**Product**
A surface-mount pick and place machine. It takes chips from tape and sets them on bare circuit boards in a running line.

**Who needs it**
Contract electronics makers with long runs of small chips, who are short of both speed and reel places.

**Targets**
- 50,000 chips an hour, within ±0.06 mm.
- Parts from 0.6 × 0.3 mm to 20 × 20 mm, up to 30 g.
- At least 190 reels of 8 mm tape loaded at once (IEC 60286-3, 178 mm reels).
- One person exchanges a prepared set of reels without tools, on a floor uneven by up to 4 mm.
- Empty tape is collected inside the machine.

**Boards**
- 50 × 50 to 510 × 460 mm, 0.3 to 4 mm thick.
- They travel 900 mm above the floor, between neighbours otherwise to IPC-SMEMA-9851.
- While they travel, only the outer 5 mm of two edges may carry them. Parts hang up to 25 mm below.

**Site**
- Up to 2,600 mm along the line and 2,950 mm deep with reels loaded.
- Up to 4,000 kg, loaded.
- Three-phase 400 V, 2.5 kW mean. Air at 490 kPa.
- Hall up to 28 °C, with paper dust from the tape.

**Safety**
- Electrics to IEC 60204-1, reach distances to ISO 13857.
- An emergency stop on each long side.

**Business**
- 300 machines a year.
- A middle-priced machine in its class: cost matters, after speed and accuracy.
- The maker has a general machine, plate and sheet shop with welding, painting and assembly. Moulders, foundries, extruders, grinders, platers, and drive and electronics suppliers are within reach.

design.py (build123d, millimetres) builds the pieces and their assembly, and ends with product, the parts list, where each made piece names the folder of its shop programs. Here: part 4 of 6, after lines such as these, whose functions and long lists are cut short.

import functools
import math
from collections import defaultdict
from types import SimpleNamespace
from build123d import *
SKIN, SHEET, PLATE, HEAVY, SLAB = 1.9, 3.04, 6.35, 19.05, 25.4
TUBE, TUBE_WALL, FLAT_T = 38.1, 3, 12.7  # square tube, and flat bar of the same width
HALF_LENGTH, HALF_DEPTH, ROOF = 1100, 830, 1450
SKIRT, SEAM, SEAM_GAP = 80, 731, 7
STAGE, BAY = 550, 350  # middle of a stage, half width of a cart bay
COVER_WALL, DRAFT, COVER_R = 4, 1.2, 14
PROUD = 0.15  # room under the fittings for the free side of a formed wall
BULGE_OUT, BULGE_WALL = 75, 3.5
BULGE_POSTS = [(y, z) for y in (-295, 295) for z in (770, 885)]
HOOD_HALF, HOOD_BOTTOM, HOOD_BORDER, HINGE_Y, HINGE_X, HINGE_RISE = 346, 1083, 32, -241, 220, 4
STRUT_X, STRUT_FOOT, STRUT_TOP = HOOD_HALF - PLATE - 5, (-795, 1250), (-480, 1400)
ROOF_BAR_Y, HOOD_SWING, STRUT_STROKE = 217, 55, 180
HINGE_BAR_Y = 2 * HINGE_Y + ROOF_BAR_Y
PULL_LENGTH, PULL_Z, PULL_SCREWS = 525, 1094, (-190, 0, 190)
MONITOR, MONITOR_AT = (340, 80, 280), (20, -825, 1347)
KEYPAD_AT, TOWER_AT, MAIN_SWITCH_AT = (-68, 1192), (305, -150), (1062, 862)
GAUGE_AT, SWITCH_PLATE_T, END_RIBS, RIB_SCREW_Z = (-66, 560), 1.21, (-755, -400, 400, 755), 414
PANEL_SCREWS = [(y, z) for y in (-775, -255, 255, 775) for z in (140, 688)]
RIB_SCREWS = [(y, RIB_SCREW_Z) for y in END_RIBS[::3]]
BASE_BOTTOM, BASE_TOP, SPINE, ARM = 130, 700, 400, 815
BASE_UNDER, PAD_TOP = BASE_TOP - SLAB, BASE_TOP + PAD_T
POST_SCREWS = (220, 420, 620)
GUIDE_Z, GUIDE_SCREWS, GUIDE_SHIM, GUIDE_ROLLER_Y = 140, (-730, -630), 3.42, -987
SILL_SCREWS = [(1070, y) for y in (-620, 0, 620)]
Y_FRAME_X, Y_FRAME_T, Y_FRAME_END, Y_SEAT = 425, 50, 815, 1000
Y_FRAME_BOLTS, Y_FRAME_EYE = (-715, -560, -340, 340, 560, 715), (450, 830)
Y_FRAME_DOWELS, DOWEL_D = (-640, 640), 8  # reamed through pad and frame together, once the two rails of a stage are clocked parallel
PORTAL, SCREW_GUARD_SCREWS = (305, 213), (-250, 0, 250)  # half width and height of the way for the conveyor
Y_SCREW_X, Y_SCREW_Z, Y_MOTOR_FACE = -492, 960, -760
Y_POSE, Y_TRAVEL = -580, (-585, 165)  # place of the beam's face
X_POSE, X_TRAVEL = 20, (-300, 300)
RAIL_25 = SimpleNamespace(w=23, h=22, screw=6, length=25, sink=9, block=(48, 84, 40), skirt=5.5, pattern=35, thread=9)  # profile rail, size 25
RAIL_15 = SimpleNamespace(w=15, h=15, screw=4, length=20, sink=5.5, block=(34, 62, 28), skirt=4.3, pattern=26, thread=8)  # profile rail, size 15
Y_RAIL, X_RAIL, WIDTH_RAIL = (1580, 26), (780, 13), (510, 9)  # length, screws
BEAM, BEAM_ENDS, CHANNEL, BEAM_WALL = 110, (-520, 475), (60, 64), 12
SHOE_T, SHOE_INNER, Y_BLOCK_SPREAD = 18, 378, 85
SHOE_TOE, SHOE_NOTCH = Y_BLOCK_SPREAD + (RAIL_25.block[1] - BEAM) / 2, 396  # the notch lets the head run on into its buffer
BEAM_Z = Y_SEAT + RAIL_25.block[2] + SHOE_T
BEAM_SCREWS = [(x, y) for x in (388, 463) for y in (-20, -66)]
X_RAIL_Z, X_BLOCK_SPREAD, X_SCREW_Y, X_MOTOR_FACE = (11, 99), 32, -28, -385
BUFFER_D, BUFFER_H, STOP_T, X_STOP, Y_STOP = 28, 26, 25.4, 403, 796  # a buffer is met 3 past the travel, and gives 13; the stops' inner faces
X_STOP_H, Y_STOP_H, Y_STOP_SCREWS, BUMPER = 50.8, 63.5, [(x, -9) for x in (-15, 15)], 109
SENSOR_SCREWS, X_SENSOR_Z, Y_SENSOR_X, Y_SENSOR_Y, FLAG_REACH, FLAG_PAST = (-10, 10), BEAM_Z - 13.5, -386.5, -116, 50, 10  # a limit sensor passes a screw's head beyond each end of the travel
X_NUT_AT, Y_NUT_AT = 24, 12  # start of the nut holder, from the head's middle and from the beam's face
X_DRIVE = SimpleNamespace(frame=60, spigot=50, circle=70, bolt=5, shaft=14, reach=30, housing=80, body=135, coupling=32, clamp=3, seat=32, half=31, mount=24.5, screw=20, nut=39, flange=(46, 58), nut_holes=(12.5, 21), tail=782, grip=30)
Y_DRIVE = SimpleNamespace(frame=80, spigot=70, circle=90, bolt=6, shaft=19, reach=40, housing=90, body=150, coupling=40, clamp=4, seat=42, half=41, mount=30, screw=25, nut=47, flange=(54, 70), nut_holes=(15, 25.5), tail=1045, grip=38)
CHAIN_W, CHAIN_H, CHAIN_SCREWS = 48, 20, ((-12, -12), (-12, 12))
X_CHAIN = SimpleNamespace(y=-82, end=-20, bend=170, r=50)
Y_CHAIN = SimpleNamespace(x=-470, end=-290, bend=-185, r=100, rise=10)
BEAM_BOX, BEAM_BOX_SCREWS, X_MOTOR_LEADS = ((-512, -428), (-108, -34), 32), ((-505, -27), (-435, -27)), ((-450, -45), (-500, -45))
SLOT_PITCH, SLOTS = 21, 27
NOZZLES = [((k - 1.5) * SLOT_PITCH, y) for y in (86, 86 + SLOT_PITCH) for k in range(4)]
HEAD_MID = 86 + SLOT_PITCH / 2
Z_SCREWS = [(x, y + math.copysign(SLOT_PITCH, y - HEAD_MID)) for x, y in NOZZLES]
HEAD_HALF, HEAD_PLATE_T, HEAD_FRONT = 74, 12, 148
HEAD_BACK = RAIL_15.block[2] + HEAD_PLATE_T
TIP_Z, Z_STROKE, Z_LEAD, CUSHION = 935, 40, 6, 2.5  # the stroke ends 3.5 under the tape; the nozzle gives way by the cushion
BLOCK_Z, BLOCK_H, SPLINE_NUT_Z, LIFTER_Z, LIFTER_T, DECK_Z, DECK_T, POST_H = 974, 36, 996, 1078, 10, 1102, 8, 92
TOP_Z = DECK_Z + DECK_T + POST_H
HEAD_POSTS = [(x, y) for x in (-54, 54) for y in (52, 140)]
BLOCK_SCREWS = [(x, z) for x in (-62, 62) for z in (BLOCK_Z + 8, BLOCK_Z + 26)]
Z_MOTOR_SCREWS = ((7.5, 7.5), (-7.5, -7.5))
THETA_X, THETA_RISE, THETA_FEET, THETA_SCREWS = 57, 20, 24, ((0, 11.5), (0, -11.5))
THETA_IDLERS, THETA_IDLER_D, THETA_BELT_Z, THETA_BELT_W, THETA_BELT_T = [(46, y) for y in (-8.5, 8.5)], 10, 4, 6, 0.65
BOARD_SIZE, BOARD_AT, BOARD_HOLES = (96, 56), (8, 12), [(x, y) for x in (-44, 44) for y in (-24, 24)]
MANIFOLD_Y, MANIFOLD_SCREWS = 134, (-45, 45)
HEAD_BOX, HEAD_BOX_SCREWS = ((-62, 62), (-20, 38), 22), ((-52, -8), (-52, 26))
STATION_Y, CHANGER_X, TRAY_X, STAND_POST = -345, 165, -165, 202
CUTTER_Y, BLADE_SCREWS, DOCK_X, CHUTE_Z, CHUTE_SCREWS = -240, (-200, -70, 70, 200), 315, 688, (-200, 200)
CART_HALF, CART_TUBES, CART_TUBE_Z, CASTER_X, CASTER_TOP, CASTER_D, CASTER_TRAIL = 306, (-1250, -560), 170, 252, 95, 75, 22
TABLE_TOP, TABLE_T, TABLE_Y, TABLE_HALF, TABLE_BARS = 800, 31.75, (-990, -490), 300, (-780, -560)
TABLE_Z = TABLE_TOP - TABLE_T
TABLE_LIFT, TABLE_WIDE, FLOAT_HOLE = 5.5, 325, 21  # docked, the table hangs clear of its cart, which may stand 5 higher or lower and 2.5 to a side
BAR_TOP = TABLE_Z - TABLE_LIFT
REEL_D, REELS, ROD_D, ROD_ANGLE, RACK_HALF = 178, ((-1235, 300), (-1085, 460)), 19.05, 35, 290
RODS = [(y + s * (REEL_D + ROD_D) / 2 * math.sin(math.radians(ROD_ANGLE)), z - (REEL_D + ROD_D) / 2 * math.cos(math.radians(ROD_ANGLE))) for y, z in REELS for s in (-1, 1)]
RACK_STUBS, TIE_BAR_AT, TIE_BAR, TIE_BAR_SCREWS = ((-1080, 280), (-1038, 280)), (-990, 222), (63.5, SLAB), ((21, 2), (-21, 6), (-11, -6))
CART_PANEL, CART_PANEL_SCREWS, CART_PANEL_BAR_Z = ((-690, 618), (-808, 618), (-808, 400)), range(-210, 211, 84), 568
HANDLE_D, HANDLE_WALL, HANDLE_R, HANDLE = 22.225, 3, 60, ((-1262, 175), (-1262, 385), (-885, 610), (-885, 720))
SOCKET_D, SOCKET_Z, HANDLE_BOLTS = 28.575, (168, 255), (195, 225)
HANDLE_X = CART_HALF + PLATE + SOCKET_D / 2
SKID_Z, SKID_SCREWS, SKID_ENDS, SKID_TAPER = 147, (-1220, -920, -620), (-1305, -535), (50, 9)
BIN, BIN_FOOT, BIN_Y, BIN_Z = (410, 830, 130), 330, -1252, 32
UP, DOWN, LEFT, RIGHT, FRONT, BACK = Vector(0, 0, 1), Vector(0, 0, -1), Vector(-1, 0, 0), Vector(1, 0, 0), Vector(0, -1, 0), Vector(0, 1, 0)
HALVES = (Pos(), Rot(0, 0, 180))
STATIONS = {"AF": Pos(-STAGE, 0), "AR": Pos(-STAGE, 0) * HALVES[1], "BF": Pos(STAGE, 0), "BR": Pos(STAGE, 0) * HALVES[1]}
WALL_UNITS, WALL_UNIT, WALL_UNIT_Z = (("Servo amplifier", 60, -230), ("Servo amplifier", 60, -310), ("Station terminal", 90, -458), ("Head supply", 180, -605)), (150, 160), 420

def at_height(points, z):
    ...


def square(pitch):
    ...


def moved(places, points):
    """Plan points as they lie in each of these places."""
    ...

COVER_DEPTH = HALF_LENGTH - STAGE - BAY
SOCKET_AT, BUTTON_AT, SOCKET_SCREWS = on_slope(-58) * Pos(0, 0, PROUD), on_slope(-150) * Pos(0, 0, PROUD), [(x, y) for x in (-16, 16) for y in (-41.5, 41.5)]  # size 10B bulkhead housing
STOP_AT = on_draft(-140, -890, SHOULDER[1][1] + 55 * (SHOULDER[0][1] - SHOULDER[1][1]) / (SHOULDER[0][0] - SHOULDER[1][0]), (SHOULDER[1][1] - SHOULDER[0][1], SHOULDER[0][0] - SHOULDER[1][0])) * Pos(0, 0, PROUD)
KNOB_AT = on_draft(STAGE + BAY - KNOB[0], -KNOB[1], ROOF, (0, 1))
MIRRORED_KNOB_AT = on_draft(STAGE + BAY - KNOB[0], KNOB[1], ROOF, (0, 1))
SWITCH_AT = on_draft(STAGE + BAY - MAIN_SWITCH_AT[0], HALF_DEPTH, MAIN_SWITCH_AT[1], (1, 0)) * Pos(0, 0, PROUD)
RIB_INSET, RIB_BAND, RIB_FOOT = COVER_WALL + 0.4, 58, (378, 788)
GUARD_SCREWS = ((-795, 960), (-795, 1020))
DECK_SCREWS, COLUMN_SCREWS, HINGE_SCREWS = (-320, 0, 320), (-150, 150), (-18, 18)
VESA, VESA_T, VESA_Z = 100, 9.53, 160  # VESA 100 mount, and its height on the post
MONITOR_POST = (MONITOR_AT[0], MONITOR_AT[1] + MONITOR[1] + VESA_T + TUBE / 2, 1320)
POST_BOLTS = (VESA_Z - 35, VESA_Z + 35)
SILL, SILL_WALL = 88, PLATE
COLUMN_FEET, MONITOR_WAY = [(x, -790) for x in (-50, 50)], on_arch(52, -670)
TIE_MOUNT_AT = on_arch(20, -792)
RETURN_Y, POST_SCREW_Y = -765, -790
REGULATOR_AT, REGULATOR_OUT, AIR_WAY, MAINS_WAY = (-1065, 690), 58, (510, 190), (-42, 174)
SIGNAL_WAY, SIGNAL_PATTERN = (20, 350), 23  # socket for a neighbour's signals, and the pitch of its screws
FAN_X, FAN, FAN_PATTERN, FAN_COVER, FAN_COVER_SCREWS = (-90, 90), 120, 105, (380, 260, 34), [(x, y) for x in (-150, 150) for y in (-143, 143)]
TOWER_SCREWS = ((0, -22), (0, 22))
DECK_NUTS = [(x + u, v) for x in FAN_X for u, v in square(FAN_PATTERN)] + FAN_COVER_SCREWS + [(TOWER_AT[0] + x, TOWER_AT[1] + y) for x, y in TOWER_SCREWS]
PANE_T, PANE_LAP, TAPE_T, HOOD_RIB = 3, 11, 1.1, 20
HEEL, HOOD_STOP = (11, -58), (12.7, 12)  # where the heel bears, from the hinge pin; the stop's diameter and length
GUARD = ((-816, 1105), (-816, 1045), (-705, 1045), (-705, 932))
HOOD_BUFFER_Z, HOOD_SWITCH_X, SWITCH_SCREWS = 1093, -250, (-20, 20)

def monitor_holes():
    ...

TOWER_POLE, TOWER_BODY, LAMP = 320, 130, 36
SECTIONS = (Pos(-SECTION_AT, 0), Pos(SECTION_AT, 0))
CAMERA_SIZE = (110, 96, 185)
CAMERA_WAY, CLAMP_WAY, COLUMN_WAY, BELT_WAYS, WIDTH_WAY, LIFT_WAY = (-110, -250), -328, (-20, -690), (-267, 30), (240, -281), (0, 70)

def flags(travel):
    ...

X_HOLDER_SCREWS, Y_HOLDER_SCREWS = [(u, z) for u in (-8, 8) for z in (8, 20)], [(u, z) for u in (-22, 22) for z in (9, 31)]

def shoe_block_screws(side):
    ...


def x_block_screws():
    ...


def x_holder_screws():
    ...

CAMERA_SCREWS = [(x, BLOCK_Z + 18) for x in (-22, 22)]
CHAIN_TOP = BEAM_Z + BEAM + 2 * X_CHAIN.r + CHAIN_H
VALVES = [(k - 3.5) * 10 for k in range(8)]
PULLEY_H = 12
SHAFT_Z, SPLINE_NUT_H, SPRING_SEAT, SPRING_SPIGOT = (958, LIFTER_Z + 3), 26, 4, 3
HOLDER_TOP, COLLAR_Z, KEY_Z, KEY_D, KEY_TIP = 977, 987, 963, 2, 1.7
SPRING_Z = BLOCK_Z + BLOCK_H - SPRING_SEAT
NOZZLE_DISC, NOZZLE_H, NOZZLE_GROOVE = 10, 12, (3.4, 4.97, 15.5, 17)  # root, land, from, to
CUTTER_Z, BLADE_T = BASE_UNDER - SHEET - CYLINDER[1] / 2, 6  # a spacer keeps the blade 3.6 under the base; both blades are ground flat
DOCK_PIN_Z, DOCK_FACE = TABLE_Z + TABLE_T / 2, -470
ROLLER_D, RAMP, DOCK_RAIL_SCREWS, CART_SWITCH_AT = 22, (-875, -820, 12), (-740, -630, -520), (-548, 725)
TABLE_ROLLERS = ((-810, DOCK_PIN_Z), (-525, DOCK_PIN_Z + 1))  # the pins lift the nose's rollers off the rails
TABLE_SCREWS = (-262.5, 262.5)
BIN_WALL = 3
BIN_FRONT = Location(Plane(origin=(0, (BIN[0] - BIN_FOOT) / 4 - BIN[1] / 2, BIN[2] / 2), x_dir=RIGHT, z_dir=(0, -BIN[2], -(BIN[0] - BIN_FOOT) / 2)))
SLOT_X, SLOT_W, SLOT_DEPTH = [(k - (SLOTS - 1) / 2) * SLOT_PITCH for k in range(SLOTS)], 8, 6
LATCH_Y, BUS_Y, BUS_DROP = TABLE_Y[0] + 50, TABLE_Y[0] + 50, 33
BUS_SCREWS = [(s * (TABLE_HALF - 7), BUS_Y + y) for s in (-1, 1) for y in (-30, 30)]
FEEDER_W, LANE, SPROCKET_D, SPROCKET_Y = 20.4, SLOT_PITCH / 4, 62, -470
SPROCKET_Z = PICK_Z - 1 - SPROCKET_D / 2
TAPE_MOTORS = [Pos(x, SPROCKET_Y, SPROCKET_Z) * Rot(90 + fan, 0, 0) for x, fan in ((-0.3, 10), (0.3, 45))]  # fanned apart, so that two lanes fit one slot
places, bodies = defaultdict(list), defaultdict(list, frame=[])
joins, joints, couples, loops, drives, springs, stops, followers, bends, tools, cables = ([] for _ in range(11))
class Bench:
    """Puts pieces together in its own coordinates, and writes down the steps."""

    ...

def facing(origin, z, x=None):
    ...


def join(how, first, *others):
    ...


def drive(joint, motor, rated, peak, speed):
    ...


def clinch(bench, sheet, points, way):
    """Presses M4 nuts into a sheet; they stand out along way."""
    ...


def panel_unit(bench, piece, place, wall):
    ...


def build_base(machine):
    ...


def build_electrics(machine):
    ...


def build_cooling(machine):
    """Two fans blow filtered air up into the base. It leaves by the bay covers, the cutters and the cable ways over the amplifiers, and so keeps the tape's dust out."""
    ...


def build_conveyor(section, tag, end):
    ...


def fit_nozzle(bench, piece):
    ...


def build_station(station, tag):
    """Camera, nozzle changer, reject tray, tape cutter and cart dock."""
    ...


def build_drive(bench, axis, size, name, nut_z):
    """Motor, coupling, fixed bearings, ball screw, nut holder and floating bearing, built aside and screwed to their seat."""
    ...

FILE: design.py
def build_y_frame(station, tag, opposite):
    """The frame on a beam's drive side. Its rail also carries the idle end of the opposite beam."""
    frame = station.at(Pos(-Y_FRAME_X, 0))
    portal = frame.aside()
    body = portal.put("Y frame", Pos(0, 0, PAD_TOP))
    if abs(frame.point(0, 0, 0)[0]) > STAGE:
        portal.put("Screw guard", come=DOWN)
        portal.screws("M5x12", [(0, y, PAD_TOP + PORTAL[1] - SKIN) for y in SCREW_GUARD_SCREWS], UP, "Button", lock=True)
    frame.take(portal, f"{tag} Y frame", travel=260)
    frame.screws("M12x60", [(0, y, BASE_UNDER) for y in Y_FRAME_BOLTS], UP, path=[(0, 0, -200), (0, -1700, 0)])
    join("press", body, *frame.put_all("Frame dowel", [Pos(0, y, PAD_TOP - 15) for y in Y_FRAME_DOWELS], path=[(0, 0, -200), (0, -1700, 0)]))
    frame.screws("M6x12", [(Y_FRAME_T / 2, y + Y_SENSOR_Y, BEAM_Z - SHOE_T - FLAG_REACH) for y in flags(Y_TRAVEL)], LEFT)
    spots = [(way * (Y_POSE - BEAM / 2 + s * Y_BLOCK_SPREAD), f"{owner} Y") for way, owner in ((1, tag), (-1, opposite)) for s in (-1, 1)]
    frame.at(Pos(0, 0, Y_SEAT)).rail("Y", RAIL_25, Y_RAIL[1], spots, 350)
    for half in HALVES:
        end = frame.at(half * Pos(0, -Y_STOP, Y_SEAT)).aside()
        end.put("Y stop")
        end.put("Buffer", facing((0, 0, BEAM_Z - Y_SEAT - SHOE_T / 2), BACK), BACK)
        frame.take(end, f"{tag} Y stop {HALVES.index(half) + 1}")
        frame.at(half * Pos(0, -Y_STOP)).screws("M10x80", at_height(Y_STOP_SCREWS, Y_SEAT + Y_STOP_H), DOWN)
    motor = build_drive(station.at(facing((Y_SCREW_X, Y_MOTOR_FACE, Y_SCREW_Z), BACK, DOWN)), "Y", Y_DRIVE, f"{tag} Y", Y_POSE + Y_NUT_AT - Y_MOTOR_FACE)
    station.joint(f"{tag} Y", "slide", "frame", (-Y_FRAME_X, Y_POSE - BEAM / 2, Y_SEAT + 15), BACK, [y - Y_POSE for y in Y_TRAVEL])
    drive(f"{tag} Y", motor, 450, 1350, 1800)


def build_spindle(axis, tag, k, sleeve):
    """A ball spline with its sprung nozzle holder. It goes in from below on its own, and is screwed into its hub with thread lock."""
    spline, cushion, spindle = f"{tag} spline {k}", f"{tag} cushion {k}", axis.aside()
    nut, rod = spindle.unit([("Spline nut", Pos(0, 0, SPLINE_NUT_Z), f"{tag} sleeve {k}"), ("Spline shaft", Pos(0, 0, SHAFT_Z[0]), spline)])
    spring = spindle.put("Cushion spring", Pos(0, 0, HOLDER_TOP), DOWN, 35, spline)
    holder = spindle.put("Nozzle holder", Pos(0, 0, TIP_Z + NOZZLE_H), DOWN, 25, cushion)
    key = spindle.put("Holder pin", facing((0, -KEY_TIP, KEY_Z), FRONT), FRONT, 6, cushion)
    axis.take(spindle, f"{tag} spindle {k}", DOWN, 120)
    join("press", holder, key)
    join("glue", sleeve, nut)  # retaining compound
    axis.joint(cushion, "slide", spline, (0, 0, HOLDER_TOP - 7), UP, [0, CUSHION])
    springs.append({"copy": spring, "from": [cushion, axis.point(0, 0, HOLDER_TOP)], "to": [spline, axis.point(0, 0, COLLAR_Z)]})
    stops.extend({"joint": cushion, "at": at, "between": [key, rod]} for at in (0, CUSHION))
    tip = axis.aside().at(Pos(0, 0, TIP_Z), cushion)
    nozzle, ring = fit_nozzle(tip, "Nozzle")
    join("press", ring, holder)  # the O-ring's friction, which the changer overcomes
    axis.take(tip, f"{tag} nozzle {k}", DOWN, 20)
    tools.append({"on": nozzle, "at": axis.point(0, 0, TIP_Z), "payload_kg": 0.03})  # the spindle's rating: it fetches a wide nozzle for parts over 0.5 g


def build_head(head, tag):
    """Eight spindles: each slides in a ball spline, is lifted by its own motor and turned by one of two belts."""
    top = BLOCK_Z + BLOCK_H
    body, sleeves = head.put("Head block", Pos(0, 0, BLOCK_Z)), []
    pulleys = defaultdict(list)
    for k, (x, y) in enumerate(NOZZLES, 1):
        turn, spline, axis = f"{tag} sleeve {k}", f"{tag} spline {k}", head.at(Pos(x, y))
        rings = [axis.unit([("Sleeve bearing outer ring", Pos(0, 0, z)), ("Sleeve bearing inner ring", Pos(0, 0, z), turn)], way, 10) for z, way in ((BLOCK_Z, DOWN), (top - 4, UP))]
        sleeve = axis.put("Spline sleeve", Pos(0, 0, BLOCK_Z), DOWN, body=turn)
        pulley = axis.put("Nozzle pulley", Pos(0, 0, top), travel=20, body=turn)
        join("press", body, *(outer for outer, _ in rings))
        join("press", sleeve, *(inner for _, inner in rings))
        join("glue", sleeve, pulley)  # retaining compound
        axis.joint(turn, "hinge", head.body, (0, 0, BLOCK_Z + BLOCK_H / 2), UP)
        axis.joint(spline, "slide", turn, (0, 0, SPLINE_NUT_Z + 13), UP, [-Z_STROKE, 0])
        pulleys[x > 0].append((turn, pulley, False))
        sleeves.append(sleeve)
    for right, half in zip((True, False), HALVES):
        name, side = f"{tag} theta {2 if right else 1}", head.at(Pos(0, HEAD_MID, top) * half)
        belt = side.put("Theta belt", Pos(0, 0, THETA_BELT_Z), travel=80)
        for k, (x, y) in enumerate(THETA_IDLERS, 1):
            _, idler = side.unit([("Theta idler stud", Pos(x, y)), ("Theta idler", Pos(x, y), f"{name} idler {k}")], travel=20)
            side.joint(f"{name} idler {k}", "hinge", head.body, (x, y, THETA_BELT_Z + THETA_BELT_W / 2), UP)
            pulleys[right].append((f"{name} idler {k}", idler, True))
        mount = side.aside().at(Pos(THETA_X, 0))
        mount.put("Theta bracket")
        motor = mount.unit([("Theta motor", Pos(0, 0, THETA_RISE)), ("Theta rotor", Pos(0, 0, THETA_RISE), name)], travel=25)
        mount.screws("M2.5x10", at_height(THETA_SCREWS, THETA_RISE - 5), UP)
        pinion = mount.put("Theta pulley", Pos(0, 0, PULLEY_H + 2) * Rot(180, 0, 0), DOWN, 20, name)
        join("glue", pinion, motor[1])  # retaining compound
        side.take(mount, f"{name} set", travel=30)
        side.screws("M4x30", [(THETA_X, s * THETA_FEET, THETA_RISE) for s in (-1, 1)], DOWN)
        side.joint(name, "hinge", head.body, (THETA_X, 0, THETA_RISE), UP, [-360, 360])
        couples.extend({"follows": turn, "drive": name, "between": [pulley, pinion], "belt": belt, "crossed": back} for turn, pulley, back in pulleys[right])
        drive(name, motor, 0.045, 0.13, 3600)
    head.put_all("Head post", [Pos(x, y, top) for x, y in HEAD_POSTS])
    head.screws("M4x18", at_height(HEAD_POSTS, top - 10), UP)
    for k, (spring, (x, y)) in enumerate(zip(head.put_all("Return spring", [Pos(x, y, SPRING_Z) for x, y in Z_SCREWS]), Z_SCREWS), 1):
        springs.append({"copy": spring, "from": [head.body, head.point(x, y, SPRING_Z)], "to": [f"{tag} Z{k}", head.point(x, y, LIFTER_Z)]})
    deck = head.aside()
    deck.put("Motor deck", Pos(0, 0, DECK_Z))
    for k, ((x, y), (_, v)) in enumerate(zip(NOZZLES, Z_SCREWS), 1):
        lift, spline = f"{tag} Z{k}", f"{tag} spline {k}"
        motor = deck.unit([("Z motor", Pos(x, v, DECK_Z + DECK_T)), ("Z screw", Pos(x, v, DECK_Z + DECK_T)), ("Z ball nut", Pos(x, v, LIFTER_Z), lift)], travel=80)
        deck.screws("M2.5x12", [(x + a, v + b, DECK_Z) for a, b in Z_MOTOR_SCREWS], UP)
        deck.joint(lift, "slide", head.body, (x, v, LIFTER_Z + 5), UP, [-Z_STROKE, 0])
        loops.append({"between": [spline, lift], "at": deck.point(x, y, LIFTER_Z + 5), "axis": deck.way(UP)})
        drive(lift, motor[::2], 45, 130, Z_LEAD * 5000 / 60)
    for k, (x, y) in enumerate(NOZZLES, 1):
        lifter = deck.put("Lifter", Pos(x, y, LIFTER_Z) * HALVES[y < HEAD_MID], DOWN, body=f"{tag} Z{k}")
        swivel, _ = deck.unit([("Rotary joint", Pos(x, y, LIFTER_Z), f"{tag} Z{k}"), ("Rotary joint hub", Pos(x, y, LIFTER_Z), f"{tag} spline {k}")], DOWN, 25)
        join("glue", lifter, swivel)  # retaining compound
    head.take(deck, f"{tag} Z motors")
    for k, ((x, y), sleeve) in enumerate(zip(NOZZLES, sleeves), 1):
        build_spindle(head.at(Pos(x, y)), tag, k, sleeve)
    head.put_all("Top post", [Pos(x, y, DECK_Z + DECK_T) for x, y in HEAD_POSTS], travel=25)
    head.put("Board camera", Pos(0, HEAD_FRONT, BLOCK_Z), BACK)
    head.screws("M4x12", [(x, HEAD_FRONT + 4, z) for x, z in CAMERA_SCREWS], FRONT, "Button")
    lid = head.aside()
    clinch(lid, lid.put("Head top", Pos(0, 0, TOP_Z)), [(x, MANIFOLD_Y, TOP_Z) for x in MANIFOLD_SCREWS], DOWN)
    head.take(lid, f"{tag} head top")
    head.screws("M4x12", at_height(HEAD_POSTS, TOP_Z + SHEET), DOWN, "Button")
    head.put("Head driver", Pos(0, 0, TOP_Z), DOWN)
    head.screws("M4x10", at_height(HEAD_BOX_SCREWS, TOP_Z + SHEET), DOWN, "Button")
    head.put("Valve manifold", Pos(0, MANIFOLD_Y, TOP_Z + SHEET))
    head.screws("M4x10", [(x, MANIFOLD_Y, TOP_Z + SHEET + 5) for x in MANIFOLD_SCREWS], DOWN, "Button")
    board = head.at(Pos(*BOARD_AT, TOP_Z + SHEET))
    board.put_all("Board spacer", [Pos(x, y) for x, y in BOARD_HOLES])
    board.put("Valve board", Pos(0, 0, 5))
    board.screws("M3x10", at_height(BOARD_HOLES, 6.6), DOWN)


def fit_limit_sensor(seat):
    seat.put("Limit sensor")
    seat.screws("M4x12", [(x, 0, 4) for x in SENSOR_SCREWS], DOWN, "Button")


def build_beam(station, tag):
    name = f"{tag} X"
    gantry = station.at(Pos(0, Y_POSE, BEAM_Z), f"{tag} Y")
    beam = gantry.aside()
    beam.put("X beam")
    for z in X_RAIL_Z:
        beam.at(facing((0, 0, z), BACK, DOWN)).rail("X", RAIL_15, X_RAIL[1], [(s * X_BLOCK_SPREAD - X_POSE, name) for s in (-1, 1)], 180)
    motor = build_drive(beam.at(facing((X_MOTOR_FACE, X_SCREW_Y, BEAM / 2), RIGHT, DOWN)), "X", X_DRIVE, name, X_POSE + X_NUT_AT - X_MOTOR_FACE)
    beam.put("Drive shoe", come=DOWN)
    beam.put("Idle shoe", come=DOWN)
    beam.screws("M8x30", [(s * x, y, -SHOE_T) for s in (-1, 1) for x, y in BEAM_SCREWS], UP)
    for x in (-Y_FRAME_X, Y_FRAME_X):  # these bumpers meet the opposite beam's while the heads are still 56 apart
        bumper = beam.at(facing((x, SHOE_TOE, -SHOE_T / 2), BACK))
        bumper.put("Bumper stud", Pos(0, 0, 15))
        bumper.put("Bumper post")
        bumper.put("Buffer", Pos(0, 0, BUMPER))
    fit_limit_sensor(beam.at(facing((Y_SENSOR_X, Y_SENSOR_Y, -SHOE_T), DOWN, BACK)))
    gantry.take(beam, f"{tag} beam")
    gantry.screws("M6x20", at_height(shoe_block_screws(-1) + shoe_block_screws(1), -6), DOWN)
    gantry.screws("M6x20", [(Y_SCREW_X + u, Y_NUT_AT + z, -9) for u, z in Y_HOLDER_SCREWS], DOWN)
    for s in (-1, 1):
        stop = gantry.at(Pos(s * (X_STOP + STOP_T / 2), 0))
        stop.put("X stop", path=[(0, 15, 0), (0, 0, 120)])
        stop.screws("M8x70", [(0, X_STOP_H, z) for z in X_RAIL_Z], FRONT)
        stop.put("Buffer", facing((-s * STOP_T / 2, HEAD_BACK - HEAD_PLATE_T / 2, BEAM / 2), LEFT * s), LEFT * s, 20)
    gantry.joint(name, "slide", gantry.body, (X_POSE, 10, X_RAIL_Z[0]), RIGHT, [x - X_POSE for x in X_TRAVEL])
    drive(name, motor, 270, 800, 2000)
    carriage = gantry.at(Pos(X_POSE, 0, -BEAM_Z), name)
    plate = carriage.aside()
    plate.put("Head plate", Pos(0, HEAD_BACK, BLOCK_Z))
    fit_limit_sensor(plate.at(facing((0, RAIL_15.block[2], X_SENSOR_Z), FRONT, RIGHT)))
    carriage.take(plate, f"{tag} head plate", BACK, 70)
    carriage.screws("M4x12", [(x, HEAD_BACK - 6, z) for x, z in x_block_screws()], FRONT)
    carriage.screws("M5x16", [(x, HEAD_BACK - 6, z) for x, z in x_holder_screws()], FRONT)
    head = carriage.aside()
    build_head(head, tag)
    carriage.take(head, f"{tag} head", BACK, 160)
    carriage.screws("M5x20", [(x, HEAD_BACK - HEAD_PLATE_T, z) for x, z in BLOCK_SCREWS], BACK)
    gantry.put("Beam plug box", Pos(0, 0, BEAM))
    gantry.screws("M4x12", at_height(BEAM_BOX_SCREWS, BEAM + 3), DOWN, "Button")
    y_end = Pos(Y_CHAIN.x, 0, BEAM + Y_CHAIN.rise) * Rot(0, 0, 90)  # raised, so that the opposite beam passes under the chain
    gantry.at(y_end).put_all("Chain spacer", [Pos(x, y, -Y_CHAIN.rise) for x, y in CHAIN_SCREWS])
    for place, size in ((Pos(X_CHAIN.end, X_CHAIN.y, BEAM), "M4x12"), (y_end, "M4x20")):
        gantry.at(place).put("Lower chain bracket")
        gantry.at(place).screws(size, at_height(CHAIN_SCREWS, 3), DOWN, "Button")
    hang_chain(carriage.at(Pos(X_CHAIN.end, X_CHAIN.y, CHAIN_TOP)), SHEET, "M4x6")
    return gantry, carriage


def hang_chain(arm, t, screw):
    arm.put("Upper chain bracket", Rot(180, 0, 0), RIGHT)
    arm.screws(screw, at_height(CHAIN_SCREWS, t), DOWN, "Button")


def build_cover_frame(machine):
    frame, ribs = machine.aside(), {}
    for tag, place in STATIONS.items():
        ribs[tag] = frame.put("Arch rib", place * Pos(-BAY - PLATE, 0))
        join("weld", ribs[tag], *frame.put_all("Rib foot", [place * Pos(-RIB_FOOT[0], s * RIB_FOOT[1], BASE_TOP) * HALVES[1] for s in (-1, 1)], DOWN))
        arm = frame.at(place * Pos(Y_CHAIN.x, Y_CHAIN.end, BEAM_Z + BEAM + Y_CHAIN.rise + 2 * Y_CHAIN.r + CHAIN_H))
        join("weld", ribs[tag], arm.put("Chain arm", come=DOWN))
        hang_chain(arm.at(Rot(0, 0, 90)), PLATE, "M4x10")
    _, y, z = (Pos(0, HINGE_Y, ROOF + HINGE_RISE) * Rot(-HOOD_SWING, 0, 0) * Pos(0, HEEL[0] - HOOD_STOP[0] / 2, HEEL[1])).position
    for tag, place in STATIONS.items():
        for s in (-1, 1):
            join("weld", ribs[tag], frame.at(place).put("Hood stop", facing((-BAY, s * y, z), LEFT), RIGHT, 15))
    for y in (-ROOF_BAR_Y, ROOF_BAR_Y):
        for piece, x, ends in (("Bay roof bar", -STAGE, ("AF", "AR")), ("Column roof bar", 0, ("AR", "BF")), ("Bay roof bar", STAGE, ("BF", "BR"))):
            join("weld", frame.put(piece, Pos(x, y, ROOF - SKIN)), *(ribs[end] for end in ends))
    for half, rib in zip(HALVES, (ribs["AF"], ribs["BR"])):
        join("weld", frame.put("Monitor bar", half * Pos(0, *MONITOR_POST[1:])), ribs["AR"], ribs["BF"])
        join("weld", rib, *frame.at(half * Pos(-STAGE - BAY, 0)).put_all("Knob arm", [place * Pos(0, 0, -COVER_WALL) for place in (KNOB_AT, MIRRORED_KNOB_AT)], LEFT))
    machine.take(frame, "cover frame", travel=760)
    machine.screws("M8x20", at_height(moved(STATIONS.values(), [(s * RIB_FOOT[0], -RIB_FOOT[1]) for s in (-1, 1)]), BASE_TOP + PLATE), DOWN)


def shoulder_fittings(bench, plate=0.0):
    socket, wall = bench.at(SOCKET_AT), PROUD + COVER_WALL + plate
    name = socket.put("Cart socket")
    socket.screws("M4x20" if plate else "M4x16", at_height(SOCKET_SCREWS, 4), DOWN, "Button")
    socket.put_all("Lock nut M4", [facing((x, y, -wall), DOWN) for x, y in SOCKET_SCREWS], DOWN, 10)
    panel_unit(bench, "Cart key switch", BUTTON_AT, wall)
    return name


def build_covers(half, left):
    """One end and one face of the machine; the other half repeats it."""
    side, name = half.at(Pos(-STAGE - BAY, 0)), "left" if left else "right"
    end = side.aside()
    end.put("Front end cover")
    sockets = [shoulder_fittings(end)]
    rear = end.aside()
    rear.put("Rear end cover" if left else "Switch end cover")
    if not left:
        rear.at(SWITCH_AT).put("Switch plate")
        panel_unit(rear, "Main switch", SWITCH_AT * Pos(0, 0, SWITCH_PLATE_T), PROUD + COVER_WALL + SWITCH_PLATE_T)
    end.take(rear, f"{name} rear cover", BACK)
    end.put("Sill", Pos(COVER_WALL - COVER_DEPTH, 0, BASE_TOP), RIGHT, 220)
    bulge = end.aside().at(Pos(-COVER_DEPTH, 0))
    join("glue", bulge.put("Conveyor bulge"), *bulge.put_all("Bulge post", [facing((BULGE_WALL - BULGE_OUT, y, z), RIGHT) for y, z in BULGE_POSTS], RIGHT, 90))
    end.take(bulge, f"{name} bulge", LEFT, 90)
    end.screws("M6x20", [(COVER_WALL - COVER_DEPTH + SILL_WALL * (z < BASE_TOP + SILL), y, z) for y, z in BULGE_POSTS], LEFT, lock=False)
    side.take(end, f"{name} end", LEFT, 300)
    half.screws("M6x35", [(-x, y, BASE_UNDER) for x, y in SILL_SCREWS], UP)
    for place in (KNOB_AT, MIRRORED_KNOB_AT):
        side.at(place).put("Cover knob")
    column = half.aside()
    sheet, pad = column.put("Column cover"), facing((KEYPAD_AT[0], -HALF_DEPTH, KEYPAD_AT[1]), FRONT, RIGHT)
    column.put("Grommet", Location(MONITOR_WAY) * Rot(180, 0, 0), MONITOR_WAY.z_dir, 10)
    column.at(Location(TIE_MOUNT_AT)).put("Cable tie mount", Pos(0, 0, -SKIN - 10), DOWN, 15)
    column.at(Location(TIE_MOUNT_AT)).screws("M4x10", [(0, 0, 0)], DOWN, "Button")
    column.put_all("Column spacer", [Pos(x, y, BASE_TOP) for x, y in COLUMN_FEET], DOWN)
    column.screws("M6x16", at_height(COLUMN_FEET, SEAM + SEAM_GAP + SKIN), DOWN, "Button")
    join("glue", sheet, column.put("Keypad", pad, FRONT))
    panel_unit(column, "Start button", pad * Pos(0, -40, 2), 2 + SKIN)
    shell = column.at(Pos(STAGE - BAY, 0))
    join("weld", sheet, shell.put("Lower shoulder plate", SOCKET_AT, FRONT), shell.put("Upper shoulder plate", STOP_AT, FRONT))
    shell.put("Column shoulder", come=FRONT, travel=130)
    sockets.append(shoulder_fittings(shell, SHEET))
    panel_unit(shell, "Stop button", STOP_AT, PROUD + COVER_WALL + SHEET)
    half.take(column, f"{name} column", path=[(0, -200, 0), (0, 0, 800)])
    half.screws("M5x10", [(x, -ROOF_BAR_Y, ROOF) for x in COLUMN_SCREWS], DOWN, "Button")
    half.screws("M6x40", at_height(COLUMN_FEET, BASE_UNDER), UP)
    half.put("Monitor post", Pos(*MONITOR_POST))
    half.screws("M6x25", [(MONITOR_POST[0] + x, MONITOR_POST[1], MONITOR_POST[2] - 12.7) for x in (-10, 10)], UP, path=[(0, 0, -70), (-400, 0, 0), (0, 0, 300)])
    panel = half.aside().at(Pos(*MONITOR_AT))
    case, screen, *keys = panel.unit([("Monitor",), ("Monitor screen",), ("Monitor keys", Pos(0, 0, 58)), ("Monitor keys", Pos(0, 0, 238))], FRONT)
    join("glue", screen, case, *keys)  # the panel comes in one piece
    panel.put("Monitor plate", facing((0, MONITOR[1], MONITOR_POST[2] + VESA_Z - MONITOR_AT[2]), BACK, RIGHT), BACK)
    panel.screws("M4x16", [(x, y + VESA_T, z) for x, y, z in monitor_holes()], FRONT, "Button")
    half.take(panel, f"{name} monitor", FRONT)
    half.screws("M6x45", [(MONITOR_POST[0], MONITOR_POST[1] + TUBE / 2, MONITOR_POST[2] + z) for z in POST_BOLTS], FRONT)
    side.put("Left corner post", come=FRONT, travel=80)
    half.put("Right corner post", Pos(STAGE + BAY, 0), FRONT, 80)
    lower = half.aside()
    lower.put("Column panel")
    panel_unit(lower, "Air gauge", facing((GAUGE_AT[0], -HALF_DEPTH, GAUGE_AT[1]), FRONT, RIGHT), SKIN)
    half.take(lower, f"{name} column panel", FRONT, 80)
    for x in (-STAGE, STAGE):
        for s in (-1, 1):
            half.screws("M5x10", [(x + s * (BAY - SKIN), POST_SCREW_Y, z) for z in POST_SCREWS], RIGHT * s, "Button")
    end_panel = half.aside()
    end_panel.put("Side panel", Pos(-HALF_LENGTH, 0), LEFT)
    signals = end_panel.at(facing((-HALF_LENGTH, *SIGNAL_WAY), LEFT, BACK))
    signals.put("Signal socket")
    signals.screws("M3x10", at_height(square(SIGNAL_PATTERN), 3), DOWN)
    signals.put_all("Nut M3", [Pos(x, y, -SKIN - 2.4) for x, y in square(SIGNAL_PATTERN)], DOWN, 10)
    half.take(end_panel, f"{name} side panel", LEFT)
    half.put("Grommet", facing((-HALF_LENGTH, *AIR_WAY), RIGHT), LEFT, 10)
    half.put("Mains grommet", facing((-HALF_LENGTH, *MAINS_WAY), RIGHT), LEFT, 10)
    half.screws("M5x12", [(-HALF_LENGTH, y, z) for y, z in PANEL_SCREWS + RIB_SCREWS], RIGHT, "Button")
    return sockets


def build_deck(stage, tower):
    deck = stage.aside().at(Pos(0, 0, ROOF))
    clinch(deck, deck.put("Roof deck", Pos(0, 0, -SKIN)), at_height(DECK_NUTS, -SKIN), DOWN)
    deck.put_all("Fan", [Pos(x, 0) for x in FAN_X])
    deck.screws("M4x30", [(x + u, v, 25) for x in FAN_X for u, v in square(FAN_PATTERN)], DOWN)
    deck.put("Fan cover")
    deck.screws("M4x6", at_height(FAN_COVER_SCREWS, SKIN), DOWN, "Button")
    if tower:
        lamps = [(f"{colour} lamp", Pos(0, 0, TOWER_POLE + TOWER_BODY + LAMP * k)) for k, colour in enumerate(("Green", "Amber", "Red"), 1)]
        deck.at(Pos(*TOWER_AT)).unit([("Signal tower",), *lamps])
        deck.screws("M4x8", [(TOWER_AT[0] + x, TOWER_AT[1] + y, 4) for x, y in TOWER_SCREWS], DOWN, "Button")
    stage.take(deck, f"deck {tower}")
    stage.screws("M5x10", [(x, s * ROOF_BAR_Y, ROOF) for x in DECK_SCREWS for s in (-1, 1)], DOWN, "Button")

def build_hood(station, tag):
    guard, lip = station.aside(), facing((0, GUARD[0][0], HOOD_BUFFER_Z), FRONT, RIGHT)
    sheet = guard.put("Feeder guard")
    for s in (-1, 1):
        join("weld", sheet, guard.put("Guard cheek", Pos(s * (BAY - SHEET / 2), 0), RIGHT * s))
    clinch(guard, sheet, [(HOOD_SWITCH_X + x, GUARD[0][0] + SKIN, HOOD_BUFFER_Z) for x in SWITCH_SCREWS], BACK)
    window = guard.at(facing((0, GUARD[2][0] + SKIN, 977), BACK, RIGHT))
    join("glue", window.put("Guard tape"), sheet, window.put("Guard pane", Pos(0, 0, TAPE_T)))
    join("glue", sheet, *(buffers := guard.put_all("Hood buffer", [lip * Pos(x, 0, HALF_DEPTH - SKIN + GUARD[0][0]) for x in (-320, 320)], FRONT)))
    guard.put("Hood switch", lip * Pos(HOOD_SWITCH_X, 0), FRONT)
    guard.screws("M4x10", [(HOOD_SWITCH_X + x, GUARD[0][0] - 5, HOOD_BUFFER_Z) for x in SWITCH_SCREWS], BACK, "Button")
    station.take(guard, f"{tag} guard", FRONT, 140)
    for s in (-1, 1):
        station.screws("M5x10", [(s * (BAY - SHEET), y, z) for y, z in GUARD_SCREWS], RIGHT * s, "Button")
    name, barrel, rod = f"{tag} hood", f"{tag} strut", f"{tag} strut rod"
    hood = station.aside().at(body=name)
    frame = hood.put("Hood frame")
    join("weld", frame, apron := hood.put("Hood apron", come=FRONT))
    ribs = [hood.put(piece, Pos(x, 0), (0, 1, -1), 400) for piece, x in (("Hood rib", -HOOD_HALF), ("Strut rib", HOOD_HALF - PLATE))]
    for part in (frame, apron, hood.put("Hinge bar", Pos(0, HINGE_BAR_Y, ROOF - SKIN), DOWN)):
        join("weld", part, *ribs)
    tape, pane = (hood.put(piece, come=(0, 0.05, -1), travel=400) for piece in ("Hood tape", "Hood pane"))
    join("glue", tape, frame, apron, pane)
    hood.put("Hood pull", Pos(0, -HALF_DEPTH, PULL_Z), FRONT)
    hood.screws("M4x10", [(x, SKIN - HALF_DEPTH, PULL_Z) for x in PULL_SCREWS], FRONT, "Button")
    way = Vector(0, STRUT_TOP[0] - STRUT_FOOT[0], STRUT_TOP[1] - STRUT_FOOT[1]).normalized()
    strut = facing((STRUT_X, *STRUT_FOOT), way, RIGHT)
    pair = station.unit([("Gas spring", strut, barrel), ("Gas spring rod", strut, rod)], LEFT, 30)
    station.put("Long shoulder screw", facing((BAY, *STRUT_FOOT), LEFT), LEFT, 30)
    station.take(hood, f"{name} set", path=[(0, -22, 0), (0, 0, 120)])
    for x in (-HINGE_X, HINGE_X):
        pin = Pos(x, HINGE_Y, ROOF + HINGE_RISE)
        station.unit([("Hinge leaf", pin), ("Hinge knuckle leaf", pin, name)])
    for bench, y in ((station, -ROOF_BAR_Y), (station.at(body=name), HINGE_BAR_Y)):
        bench.screws("M4x10", [(s * HINGE_X + x, y, ROOF + 2.5) for s in (-1, 1) for x in HINGE_SCREWS], DOWN, "Button", lock=True)
    station.put("Short shoulder screw", facing((STRUT_X + 5, *STRUT_TOP), LEFT), body=name, path=[(-60, 0, 0), (0, 0, -500), (0, -500, 0)])
    station.joint(name, "hinge", "frame", (0, HINGE_Y, ROOF + HINGE_RISE), LEFT, [0, HOOD_SWING], holds_by=pair)
    station.joint(barrel, "hinge", "frame", (STRUT_X, *STRUT_FOOT), RIGHT)
    station.joint(rod, "slide", barrel, (STRUT_X, *STRUT_FOOT), way, [0, STRUT_STROKE])
    loops.append({"between": [rod, name], "at": station.point(STRUT_X, *STRUT_TOP), "axis": station.way(RIGHT)})
    stops.append({"joint": name, "at": 0, "between": [apron, buffers[0]]})
    stops.append({"joint": name, "at": HOOD_SWING, "between": [ribs[0], f"Hood stop-{2 * list(STATIONS).index(tag) + 2}"]})


MIDDLE_SLOT = (SLOTS + 1) // 2


def build_cart(station, tag, clamps):
    cart = station.aside()
    sides = cart.put_all("Cart side", [Pos(s * (CART_HALF + PLATE / 2), 0) for s in (-1, 1)])
    low = cart.put_all("Cart cross tube", [Pos(0, y, CART_TUBE_Z + TUBE / 2) for y in CART_TUBES], DOWN, 100)
    bars = cart.put_all("Table bar", [Pos(0, y, BAR_TOP) for y in TABLE_BARS])
    for tube in [*low, *bars, cart.put("Panel bar", Pos(0, CART_PANEL[1][0] + SKIN, CART_PANEL_BAR_Z), FRONT)]:
        join("weld", tube, *sides)
    for tube, y in zip(low, CART_TUBES):
        join("weld", tube, *cart.put_all("Caster block", [Pos(s * CASTER_X, y, CASTER_TOP) for s in (-1, 1)], DOWN))
    join("weld", cart.put("Bin tray", come=DOWN), *low)
    for s, side in zip((-1, 1), sides):
        join("weld", side, cart.put("Handle socket", Pos(s * HANDLE_X, HANDLE[0][0], SOCKET_Z[0]), RIGHT * s))
    for x, y in ((s * CASTER_X, y) for y in CART_TUBES for s in (-1, 1)):
        cart.unit([("Caster", Pos(x, y)), ("Caster wheel", facing((x, y - CASTER_TRAIL, CASTER_D / 2), RIGHT))], DOWN, 30)
    cart.put("Cart panel", come=FRONT, travel=170)
    cart.screws("M4x10", [(x, CART_PANEL[1][0], CART_PANEL_BAR_Z) for x in CART_PANEL_SCREWS], BACK, "Button", lock=True)
    rack = cart.aside()
    rack.put_all("Reel rod", [facing((-RACK_HALF, y, z), RIGHT) for y, z in RODS[1:]])
    for s in (-1, 1):
        rack.put("Rack cheek", Pos(s * (RACK_HALF + SHEET / 2), 0), RIGHT * s)
        rack.screws("M6x16", [(s * (RACK_HALF + SHEET), y, z) for y, z in RODS[1:]], LEFT * s, "Button")
    cart.take(rack, f"{tag} rack", travel=300)
    cart.put("Front rod", facing((-CART_HALF, *RODS[0]), RIGHT))
    for s in (-1, 1):
        cart.put_all("Rack spacer", [facing((s * (RACK_HALF + SHEET), y, z), RIGHT * s) for y, z in RACK_STUBS], (0, 1, -1))
        cart.screws("M6x30", [(s * (CART_HALF + PLATE), y, z) for y, z in RACK_STUBS], LEFT * s, "Button")
        cart.put_all("Lock nut M6", [facing((s * RACK_HALF, y, z), LEFT * s) for y, z in RACK_STUBS], LEFT * s, 12)
        cart.screws("M6x16", [(s * (CART_HALF + PLATE), *RODS[0])], LEFT * s, "Button")
        cart.put("Skid", Pos(s * (CART_HALF + PLATE + 6.35), 0, SKID_Z) * Rot(0, 90 + 90 * s, 0), RIGHT * s)
        cart.screws("M6x12", [(s * (CART_HALF + PLATE + 5.7), y, SKID_Z) for y in SKID_SCREWS], LEFT * s)
        bar = cart.aside().at(Pos(s * HANDLE_X, 0))
        handle = bar.put("Cart handle")
        slope = (Vector(0, *HANDLE[2]) - Vector(0, *HANDLE[1])).normalized()
        join("tie", bar.put("Handle band", facing(Vector(0, *HANDLE[1]) + slope * 60, slope), in_place="tied"), handle)
        join("press", handle, bar.put("Tube plug", Pos(0, *HANDLE[0]), DOWN, 15), bar.put("Handle grip", Pos(0, *HANDLE[-1]), travel=80))
        cart.take(bar, f"{tag} handle {s + 2}", travel=95)
        cart.screws("M6x35", [(s * (HANDLE_X + SOCKET_D / 2), HANDLE[0][0], z) for z in HANDLE_BOLTS], LEFT * s, "Button", lock=True)
    tie = cart.at(Pos(0, *TIE_BAR_AT))
    tie.put("Cart tie bar", come=BACK, travel=120)
    for s in (-1, 1):
        tie.screws("M5x16", [(s * (CART_HALF + PLATE), y, z) for y, z in TIE_BAR_SCREWS], LEFT * s, "Button", lock=True)
    table = cart.put("Feeder table", Pos(0, 0, TABLE_Z))
    cart.put_all("Table screw", [facing((x, y, TABLE_Z), DOWN) for y in TABLE_BARS for x in TABLE_SCREWS], DOWN)
    for s in (-1, 1):
        cart.put_all("Table roller", [facing((s * TABLE_WIDE, y, z), RIGHT * s) for y, z in TABLE_ROLLERS], RIGHT * s, 20)
    for pin, clamp in zip(cart.put_all("Dock pin", [facing((s * DOCK_X, TABLE_Y[1], DOCK_PIN_Z), BACK) for s in (-1, 1)], BACK), clamps):
        join("snap", clamp, pin)  # a sprung collet, which air opens
    cart.put("Feeder bus rail", Pos(0, 0, TABLE_Z), DOWN)
    cart.screws("M4x45", at_height(BUS_SCREWS, TABLE_Z - BUS_DROP), UP)
    waste = cart.aside().at(Pos(0, BIN_Y + BIN[1] / 2, BIN_Z))
    join("rests", waste.put("Waste bin"), f"Bin tray-{len(places['Bin tray'])}")
    waste.at(BIN_FRONT).put("Bin handle")
    waste.at(BIN_FRONT).screws("M4x10", [(x, 0, -BIN_WALL) for x in (-48, 48)], UP, "Button")
    cart.take(waste, f"{tag} bin", FRONT, BIN[1] + 60)
    for k, x in enumerate(SLOT_X, 1):
        slot, lanes = cart.at(Pos(x, 0)), [(f"{tag} left tape", -LANE), (f"{tag} right tape", LANE)] * (k == MIDDLE_SLOT)
        works = [("Feeder sprocket", facing((u, SPROCKET_Y, SPROCKET_Z), LEFT * u), name) for name, u in lanes] + [("Feeder motor", place) for place in TAPE_MOTORS[:len(lanes)]]
        feeder, _, *inside = slot.unit([("Middle feeder" if lanes else "Feeder",), ("Feeder lever",), *works], FRONT, 560)
        join("snap", feeder, table)
        for (name, u), sprocket, motor in zip(lanes, inside, inside[2:]):
            slot.joint(name, "hinge", "frame", (u, SPROCKET_Y, SPROCKET_Z), RIGHT)
            drive(name, (motor, sprocket), 0.1, 0.2, 150)
    for piece, lane, (y, z) in (("Upper reel", LANE, REELS[1]), ("Lower reel", -LANE, REELS[0])):
        cart.put_all(piece, [Pos(x + lane, y, z) for x in SLOT_X], (0, -0.75, 0.66), 260)
    station.take(cart, f"{tag} cart", FRONT, 620)


def build_guides(station):
    for s in (-1, 1):
        station.put("Guide shim", Pos(s * (BAY - GUIDE_SHIM / 2), 0, GUIDE_Z), LEFT * s)
        station.put("Guide bar", Pos(s * (BAY - GUIDE_SHIM - HEAVY / 2), 0, GUIDE_Z) * Rot(0, 90 - 90 * s, 0), LEFT * s)
        station.screws("M8x25", [(s * (BAY - GUIDE_SHIM - HEAVY + 9), y, GUIDE_Z) for y in GUIDE_SCREWS], RIGHT * s)
        station.put("Guide roller", Pos(s * (BAY - GUIDE_SHIM - HEAVY / 2), GUIDE_ROLLER_Y, GUIDE_Z + TUBE / 2))


def build_machine():
    machine = Bench(Pos(), "frame", [])
    stations = {tag: machine.at(place) for tag, place in STATIONS.items()}
    build_base(machine)
    for tag, place, end in zip("AB", SECTIONS, (1, -1)):
        build_conveyor(machine.at(place), tag, end)
    for tag, station in stations.items():
        build_y_frame(station, tag, tag[0] + "FR"[tag[1] == "F"])
    build_electrics(machine)
    build_cooling(machine)
    clamps = {tag: build_station(station, tag) for tag, station in stations.items()}
    gantries = {tag: build_beam(station, tag) for tag, station in stations.items()}
    build_cover_frame(machine)
    sockets = dict(zip(("AF", "BF", "BR", "AR"), (name for half in HALVES for name in build_covers(machine.at(half), half is HALVES[0]))))
    regulator = machine.at(Pos(*REGULATOR_AT, BASE_BOTTOM))
    regulator.put("Air regulator", path=[(0, 0, -20), (-120, 0, 0)])
    regulator.screws("M6x25", [(0, y, -14) for y in (-20, 20)], UP)
    for x in (-STAGE, STAGE):
        build_deck(machine.at(Pos(x, 0)), x > 0)
    for tag, station in stations.items():
        build_hood(station, tag)
        build_guides(station)
        build_cart(station, tag, clamps[tag])
        join("snap", sockets[tag], station.at(Pos(-BAY, 0) * SOCKET_AT).put("Cart plug"))
    lay_cables(machine, stations, gantries)
    return machine.steps


# Cables and hoses, each laid through corners and bent at four diameters; but for the carts' loops
POWER, SIGNAL, HOSE, GREY, EARTH = "black rubber", "#3b3f46 rubber", "#5b9bd0 plastic", "#8e9aab rubber", "#9ab82e rubber"
TOP_PLUGS, LOW_PLUGS = WALL_UNIT_Z + WALL_UNIT[1] / 2 + 12, WALL_UNIT_Z - WALL_UNIT[1] / 2 - 12
X_AMP, Y_AMP, TERMINAL, HEAD_SUPPLY = (y for *_, y in WALL_UNITS)
CHAIN_LINES = ((7, POWER, 16.5), (6, SIGNAL, 9.5), (8, HOSE, 2), (4, HOSE, -4.5), (6, SIGNAL, -10), (6.5, POWER, -17))  # X motor, X encoder, vacuum, blow-off air, head signals, head 48 V


def cable(d, finish, corners, radii=None):
    """radii gives the corners that bend wider, by their number."""
    points = [p for _, p in corners]
    ways = [(b - a).normalized() for a, b in zip(points, points[1:])]
    halves = [0, *(math.tan(math.radians(a.get_angle(b)) / 2) for a, b in zip(ways, ways[1:])), 0]
    wanted = [half * (radii or {}).get(k, 4 * d) for k, half in enumerate(halves)]
    room = [min(1, (b - a).length / (u + v + 1e-9)) for a, b, u, v in zip(points, points[1:], wanted, wanted[1:])]
    through = [(corners[0][0], points[0], ways[0])]
    for k, (body, p) in enumerate(corners[1:], 1):
        reach = wanted[k] * min(room[k - 1:k + 1])
        for spot, way in [(p - ways[k - 1] * reach, ways[k - 1])] + [(p + way * reach, way) for way in ways[k:k + 1]]:
            if (spot - through[-1][1]).length > 0.5:
                through.append((body, spot, way))
    cables.append({"d": d, "finish": finish, "through": [[body, [round(v, 2) for v in p], [round(v, 4) for v in way]] for body, p, way in through]})


def lane(corners, side):
    """The way of a line that lies at side from the middle of a flat loom."""
    side, out = Vector(side), []
    ways = [(b - a).normalized() for (_, a), (_, b) in zip(corners, corners[1:])]
    for (body, p), before, after in zip(corners, ways[:1] + ways, ways + ways[-1:]):
        mitre = (before + after).normalized()
        out.append((body, p + side - before * (side.dot(mitre) / before.dot(mitre))))
        side -= mitre * (2 * side.dot(mitre))
    return out


def chain(corners, across, r):
    for k in (-1, 0, 1):
        cable(CHAIN_W / 3 - 0.5, "dark grey plastic", lane(corners, Vector(across) * (k * CHAIN_W / 3)), {1: r, 2: r})


def wire_head(gantry, head):
    """From the beam's plug box through the X chain, and on to each motor, valve and spindle."""
    low, high, bend = BEAM + CHAIN_H / 2, CHAIN_TOP - CHAIN_H / 2, X_CHAIN.bend + X_CHAIN.r
    (left, right), (back, front), thick = HEAD_BOX
    box_z, valve_z = TOP_Z - thick / 2, TOP_Z + SHEET + 30
    ends = ((6.5, POWER, -12, [(-108, -94, high), (-108, -5, box_z), (left, -5, box_z)]), (6, SIGNAL, 0, [(-95, -82, high), (-95, 22, box_z), (left, 22, box_z)]),
            (8, HOSE, 12, [(-82, -70, high), (-82, MANIFOLD_Y, valve_z - 8), (VALVES[0] - 4.75, MANIFOLD_Y, valve_z - 8)]),
            (4, HOSE, 20, [(-72, -62, high), (-72, MANIFOLD_Y, valve_z - 19), (-40.5, MANIFOLD_Y, valve_z - 19)]))
    for d, finish, v, end in ends:
        y = X_CHAIN.y + v
        cable(d, finish, gantry.corners((BEAM_BOX[0][1], y, low), (bend, y, low)) + head.corners((bend - X_POSE, y, high), *end), {1: X_CHAIN.r, 2: X_CHAIN.r})
    chain(gantry.corners((X_CHAIN.end, X_CHAIN.y, low), (bend, X_CHAIN.y, low)) + head.corners((bend - X_POSE, X_CHAIN.y, high), (X_CHAIN.end, X_CHAIN.y, high)), head.way(BACK), X_CHAIN.r)
    for (x, y), (d, finish, _), z in zip(X_MOTOR_LEADS, CHAIN_LINES, (30, 18.3)):
        cable(d, finish, gantry.corners((x, y, BEAM), (x, y, BEAM / 2 + z)))
    encoder_z = DECK_Z + DECK_T + 74
    for k, ((x, y), (_, v)) in enumerate(zip(NOZZLES, Z_SCREWS)):
        lift, valve, between = head.at(body=f"{head.body[:2]} Z{k + 1}"), VALVES[2 * (k % 4) + k // 4], x + SLOT_PITCH / 2
        top = valve_z + (55 if y < HEAD_MID else 45)  # slack for the whole stroke
        cable(4, HOSE, lift.corners((x, y, LIFTER_Z + 19)) + head.corners((x, y, top), (valve, MANIFOLD_Y, top), (valve, MANIFOLD_Y, valve_z)))
        cable(3, POWER, head.corners((x, front, encoder_z), (x, v - 8, encoder_z)) if y < HEAD_MID else head.corners((between, front, TOP_Z - 6), (between, v - 24, TOP_Z - 6), (x + 3, v - 7.4, encoder_z + 2)))
    for s in (-1, 1):
        cable(3, POWER, head.corners((s * 46, front, encoder_z), (s * 46, 66, encoder_z), (s * 53, HEAD_MID, encoder_z - 20), (s * 53, HEAD_MID, BLOCK_Z + BLOCK_H + THETA_RISE + 62)))
    cable(5, SIGNAL, head.corners((0, HEAD_FRONT + 15, BLOCK_Z + 75), (0, HEAD_FRONT + 15, DECK_Z), (84, HEAD_FRONT + 15, DECK_Z + 40), (84, 10, box_z), (right, 10, box_z)))
    cable(3, SIGNAL, head.corners((40.5, MANIFOLD_Y, TOP_Z + 14), (76, MANIFOLD_Y, TOP_Z + 14), (76, 28, box_z), (right, 28, box_z)))  # pressure sensors
    cable(3, SIGNAL, head.corners((0, 16, X_SENSOR_Z - 6), (0, 16, 1022), (0, 43, 1022), (70, 43, 1022), (70, 43, box_z - 22), (74, 34, box_z - 6), (right, 34, box_z - 6)))  # X limits
    cable(3, SIGNAL, gantry.corners((Y_SENSOR_X + 6, Y_SENSOR_Y, -32), (-368, Y_SENSOR_Y, -32), (-368, Y_SENSOR_Y, BEAM + 26), (-400, -103, BEAM + 26), (BEAM_BOX[0][1], -103, BEAM + 26)))  # Y limits
    plug_z = TOP_Z + SHEET + 13.6
    cable(4, SIGNAL, head.corners((20, back, box_z), (20, back - 18, box_z), (20, back - 18, plug_z + 22), (-21, -9, plug_z + 22), (-21, -9, plug_z)))
    cable(4, SIGNAL, head.corners((30, 33, plug_z), (30, 33, plug_z + 24), (64, 80, plug_z + 24), (64, MANIFOLD_Y, valve_z - 8), (VALVES[-1] + 4.75, MANIFOLD_Y, valve_z - 8)))


def wire_gantry(station, gantry):
    """From the amplifiers up beside the Y frame, through its eye, along the arch and through the Y chain."""
    eye_y, eye_z, x, inside = -Y_FRAME_EYE[0] - 5, Y_FRAME_EYE[1], Y_CHAIN.x, -378
    low = BEAM + Y_CHAIN.rise + CHAIN_H / 2
    high, bend = BEAM_Z + low + 2 * Y_CHAIN.r, Y_CHAIN.bend + Y_CHAIN.r
    loom = station.corners((x, eye_y, 640), (x, eye_y, eye_z), (inside, eye_y, eye_z), (inside, -800, eye_z), (inside, -800, 1080), (x, -800, 1180), (x, -800, 1240), (x, -500, high), (x, bend, high))
    loom += gantry.corners((x, bend - Y_POSE, low), (x, BEAM_BOX[1][1], low))
    chain(station.corners((x, Y_CHAIN.end, high)) + loom[-3:-1] + gantry.corners((x, 0, low)), station.way(RIGHT), Y_CHAIN.r)
    sources = ((X_AMP - 15, 570), (X_AMP + 15, 548), None, None, (HEAD_SUPPLY + 75, 560))
    for (d, finish, v), source in zip(CHAIN_LINES, sources):
        lead = [(x, source[0], TOP_PLUGS), (x, *source), (x, eye_y + v, source[1])] if source else [(x, eye_y + v, TOP_PLUGS)]
        corners = station.corners(*lead) + lane(loom, station.way(BACK * v))[1:]
        cable(d, finish, corners, {len(corners) - 3: Y_CHAIN.r, len(corners) - 2: Y_CHAIN.r})
    for d, finish, u, plug, riser, z, y, face in ((8, POWER, -482, Y_AMP + 15, -427, 866, -865, 39), (6, SIGNAL, -492, Y_AMP - 15, -442, 877, -910, 35)):
        cable(d, finish, station.corners((u, plug, TOP_PLUGS), (u, plug, 556), (u, riser, 556), (u, riser, z), (u, y, z), (u, y, Y_SCREW_Z - face - (d == 8))))


def wire_station(station):
    """Cart socket, key switch, hood and cart switches, camera, cutter and dock, and the loop to the cart."""
    local = lambda place, z: tuple((Pos(-BAY, 0) * place * Pos(0, 0, z)).position)
    socket, key = local(SOCKET_AT, -97), local(BUTTON_AT, -66)
    cable(10, POWER, station.corners((-511, TERMINAL - 30, TOP_PLUGS), (-511, TERMINAL - 30, socket[2]), (-511, *socket[1:]), socket, local(SOCKET_AT, 0)))
    cable(4, SIGNAL, station.corners((-500, TERMINAL, TOP_PLUGS), (-500, TERMINAL, key[2]), key, local(BUTTON_AT, -38)))
    cable(4, SIGNAL, station.corners((-490, TERMINAL - 25, TOP_PLUGS), (-490, TERMINAL - 25, 862), (-362, TERMINAL - 25, 862), (-362, -740, 862), (-362, -740, HOOD_BUFFER_Z), (HOOD_SWITCH_X, -740, HOOD_BUFFER_Z), (HOOD_SWITCH_X, GUARD[0][0], HOOD_BUFFER_Z)))
    level, ports = 578, CUTTER_Y + 30
    far_ends = [(4, HOSE, [(s * DOCK_X, CLAMP_WAY, level), (s * DOCK_X, CLAMP_WAY, DOCK_PIN_Z), (s * DOCK_X, DOCK_FACE + 30, DOCK_PIN_Z)]) for s in (-1, 1)]
    far_ends.insert(1, (6, SIGNAL, [(*CAMERA_WAY, level), (*CAMERA_WAY, 750), (30, CAMERA_WAY[1], 750), (30, STATION_Y + CAMERA_SIZE[1] / 2, 750)]))
    far_ends[2:2] = [(d, finish, [(x, ports, level), (x, ports, CUTTER_Z), (x, CUTTER_Y, CUTTER_Z)]) for d, finish, x in ((6, HOSE, -20), (4, SIGNAL, 20))]
    x, z = HEAVY + 3 - BAY, CART_SWITCH_AT[1]
    far_ends.append((4, SIGNAL, [(-DOCK_X - 4.3, CLAMP_WAY, level), (-DOCK_X - 4.3, CLAMP_WAY, z), (-345, CLAMP_WAY - 15, z), (-345, -465, z), (x, -488, z), (x, CART_SWITCH_AT[0] + 27, z)]))
    for k, (d, finish, end) in enumerate(far_ends):
        x, y = -418 - 7.5 * k, -150 + 8 * k
        cable(d, finish, station.corners((x, TERMINAL + 30, TOP_PLUGS), (x, TERMINAL + 30, level), (x, y, level), (end[0][0], y, level), *end))
    for d, finish, x, first, second in ((8, POWER, -430, X_AMP - 15, Y_AMP + 15), (8, POWER, -430, Y_AMP - 15, HEAD_SUPPLY + 75), (5, SIGNAL, -505, X_AMP - 15, Y_AMP + 15), (5, SIGNAL, -505, Y_AMP - 15, TERMINAL + 30), (5, SIGNAL, -505, TERMINAL - 30, HEAD_SUPPLY + 75)):
        cable(d, finish, station.corners((x, first, LOW_PLUGS), (x, first, 295), (x, second, 295), (x, second, LOW_PLUGS)))
    out = local(SOCKET_AT, 160)
    cable(16, GREY, station.corners(local(SOCKET_AT, 122), out, (-395, BUS_Y - 70, 470), (-385, BUS_Y + 60, 470), (-370, BUS_Y, TABLE_Z - 18), (-TABLE_HALF, BUS_Y, TABLE_Z - 18)))


def wire_column(half, station):
    """Stop button to the station's terminal. Gives the ways of the monitor's, keypad's and start button's cables into the base."""
    stop = lambda z: tuple((Pos(-BAY, 0) * STOP_AT * Pos(0, 0, z)).position)
    z = stop(-54)[2]
    cable(4, SIGNAL, station.corners((-510, TERMINAL, TOP_PLUGS), (-510, TERMINAL, 600), (-524, TERMINAL, 650), (-524, TERMINAL, 850), (-524, -640, 850), (-524, -640, z), (-524, -800, z), stop(-54), stop(-38)))
    x, y = COLUMN_WAY
    cable(4, HOSE, half.corners((GAUGE_AT[0], 30 - HALF_DEPTH, GAUGE_AT[1]), (GAUGE_AT[0], TERMINAL - 30, GAUGE_AT[1])) + station.corners((-502, TERMINAL - 30, GAUGE_AT[1]), (-502, TERMINAL - 30, TOP_PLUGS)))
    above, below = (tuple(MONITOR_WAY.offset(z).origin) for z in (38, -50))
    monitor = [(above[0], MONITOR_AT[1] + MONITOR[1], above[2]), above, below, (*below[:2], 1272), (0, -790, 1250), (0, -790, 800), (x + 10, y, 760)]
    keys = [[(KEYPAD_AT[0], back, z), (KEYPAD_AT[0], -776, z), (u, -776, z), (u, -776, 800), (u, y, 760)] for back, z, u in ((-HALF_DEPTH, KEYPAD_AT[1] + 25, x), (-794, KEYPAD_AT[1] - 40, x - 10))]
    return [(d, SIGNAL, half.corners(*way)) for d, way in zip((7, 4, 4), (monitor, *keys))]
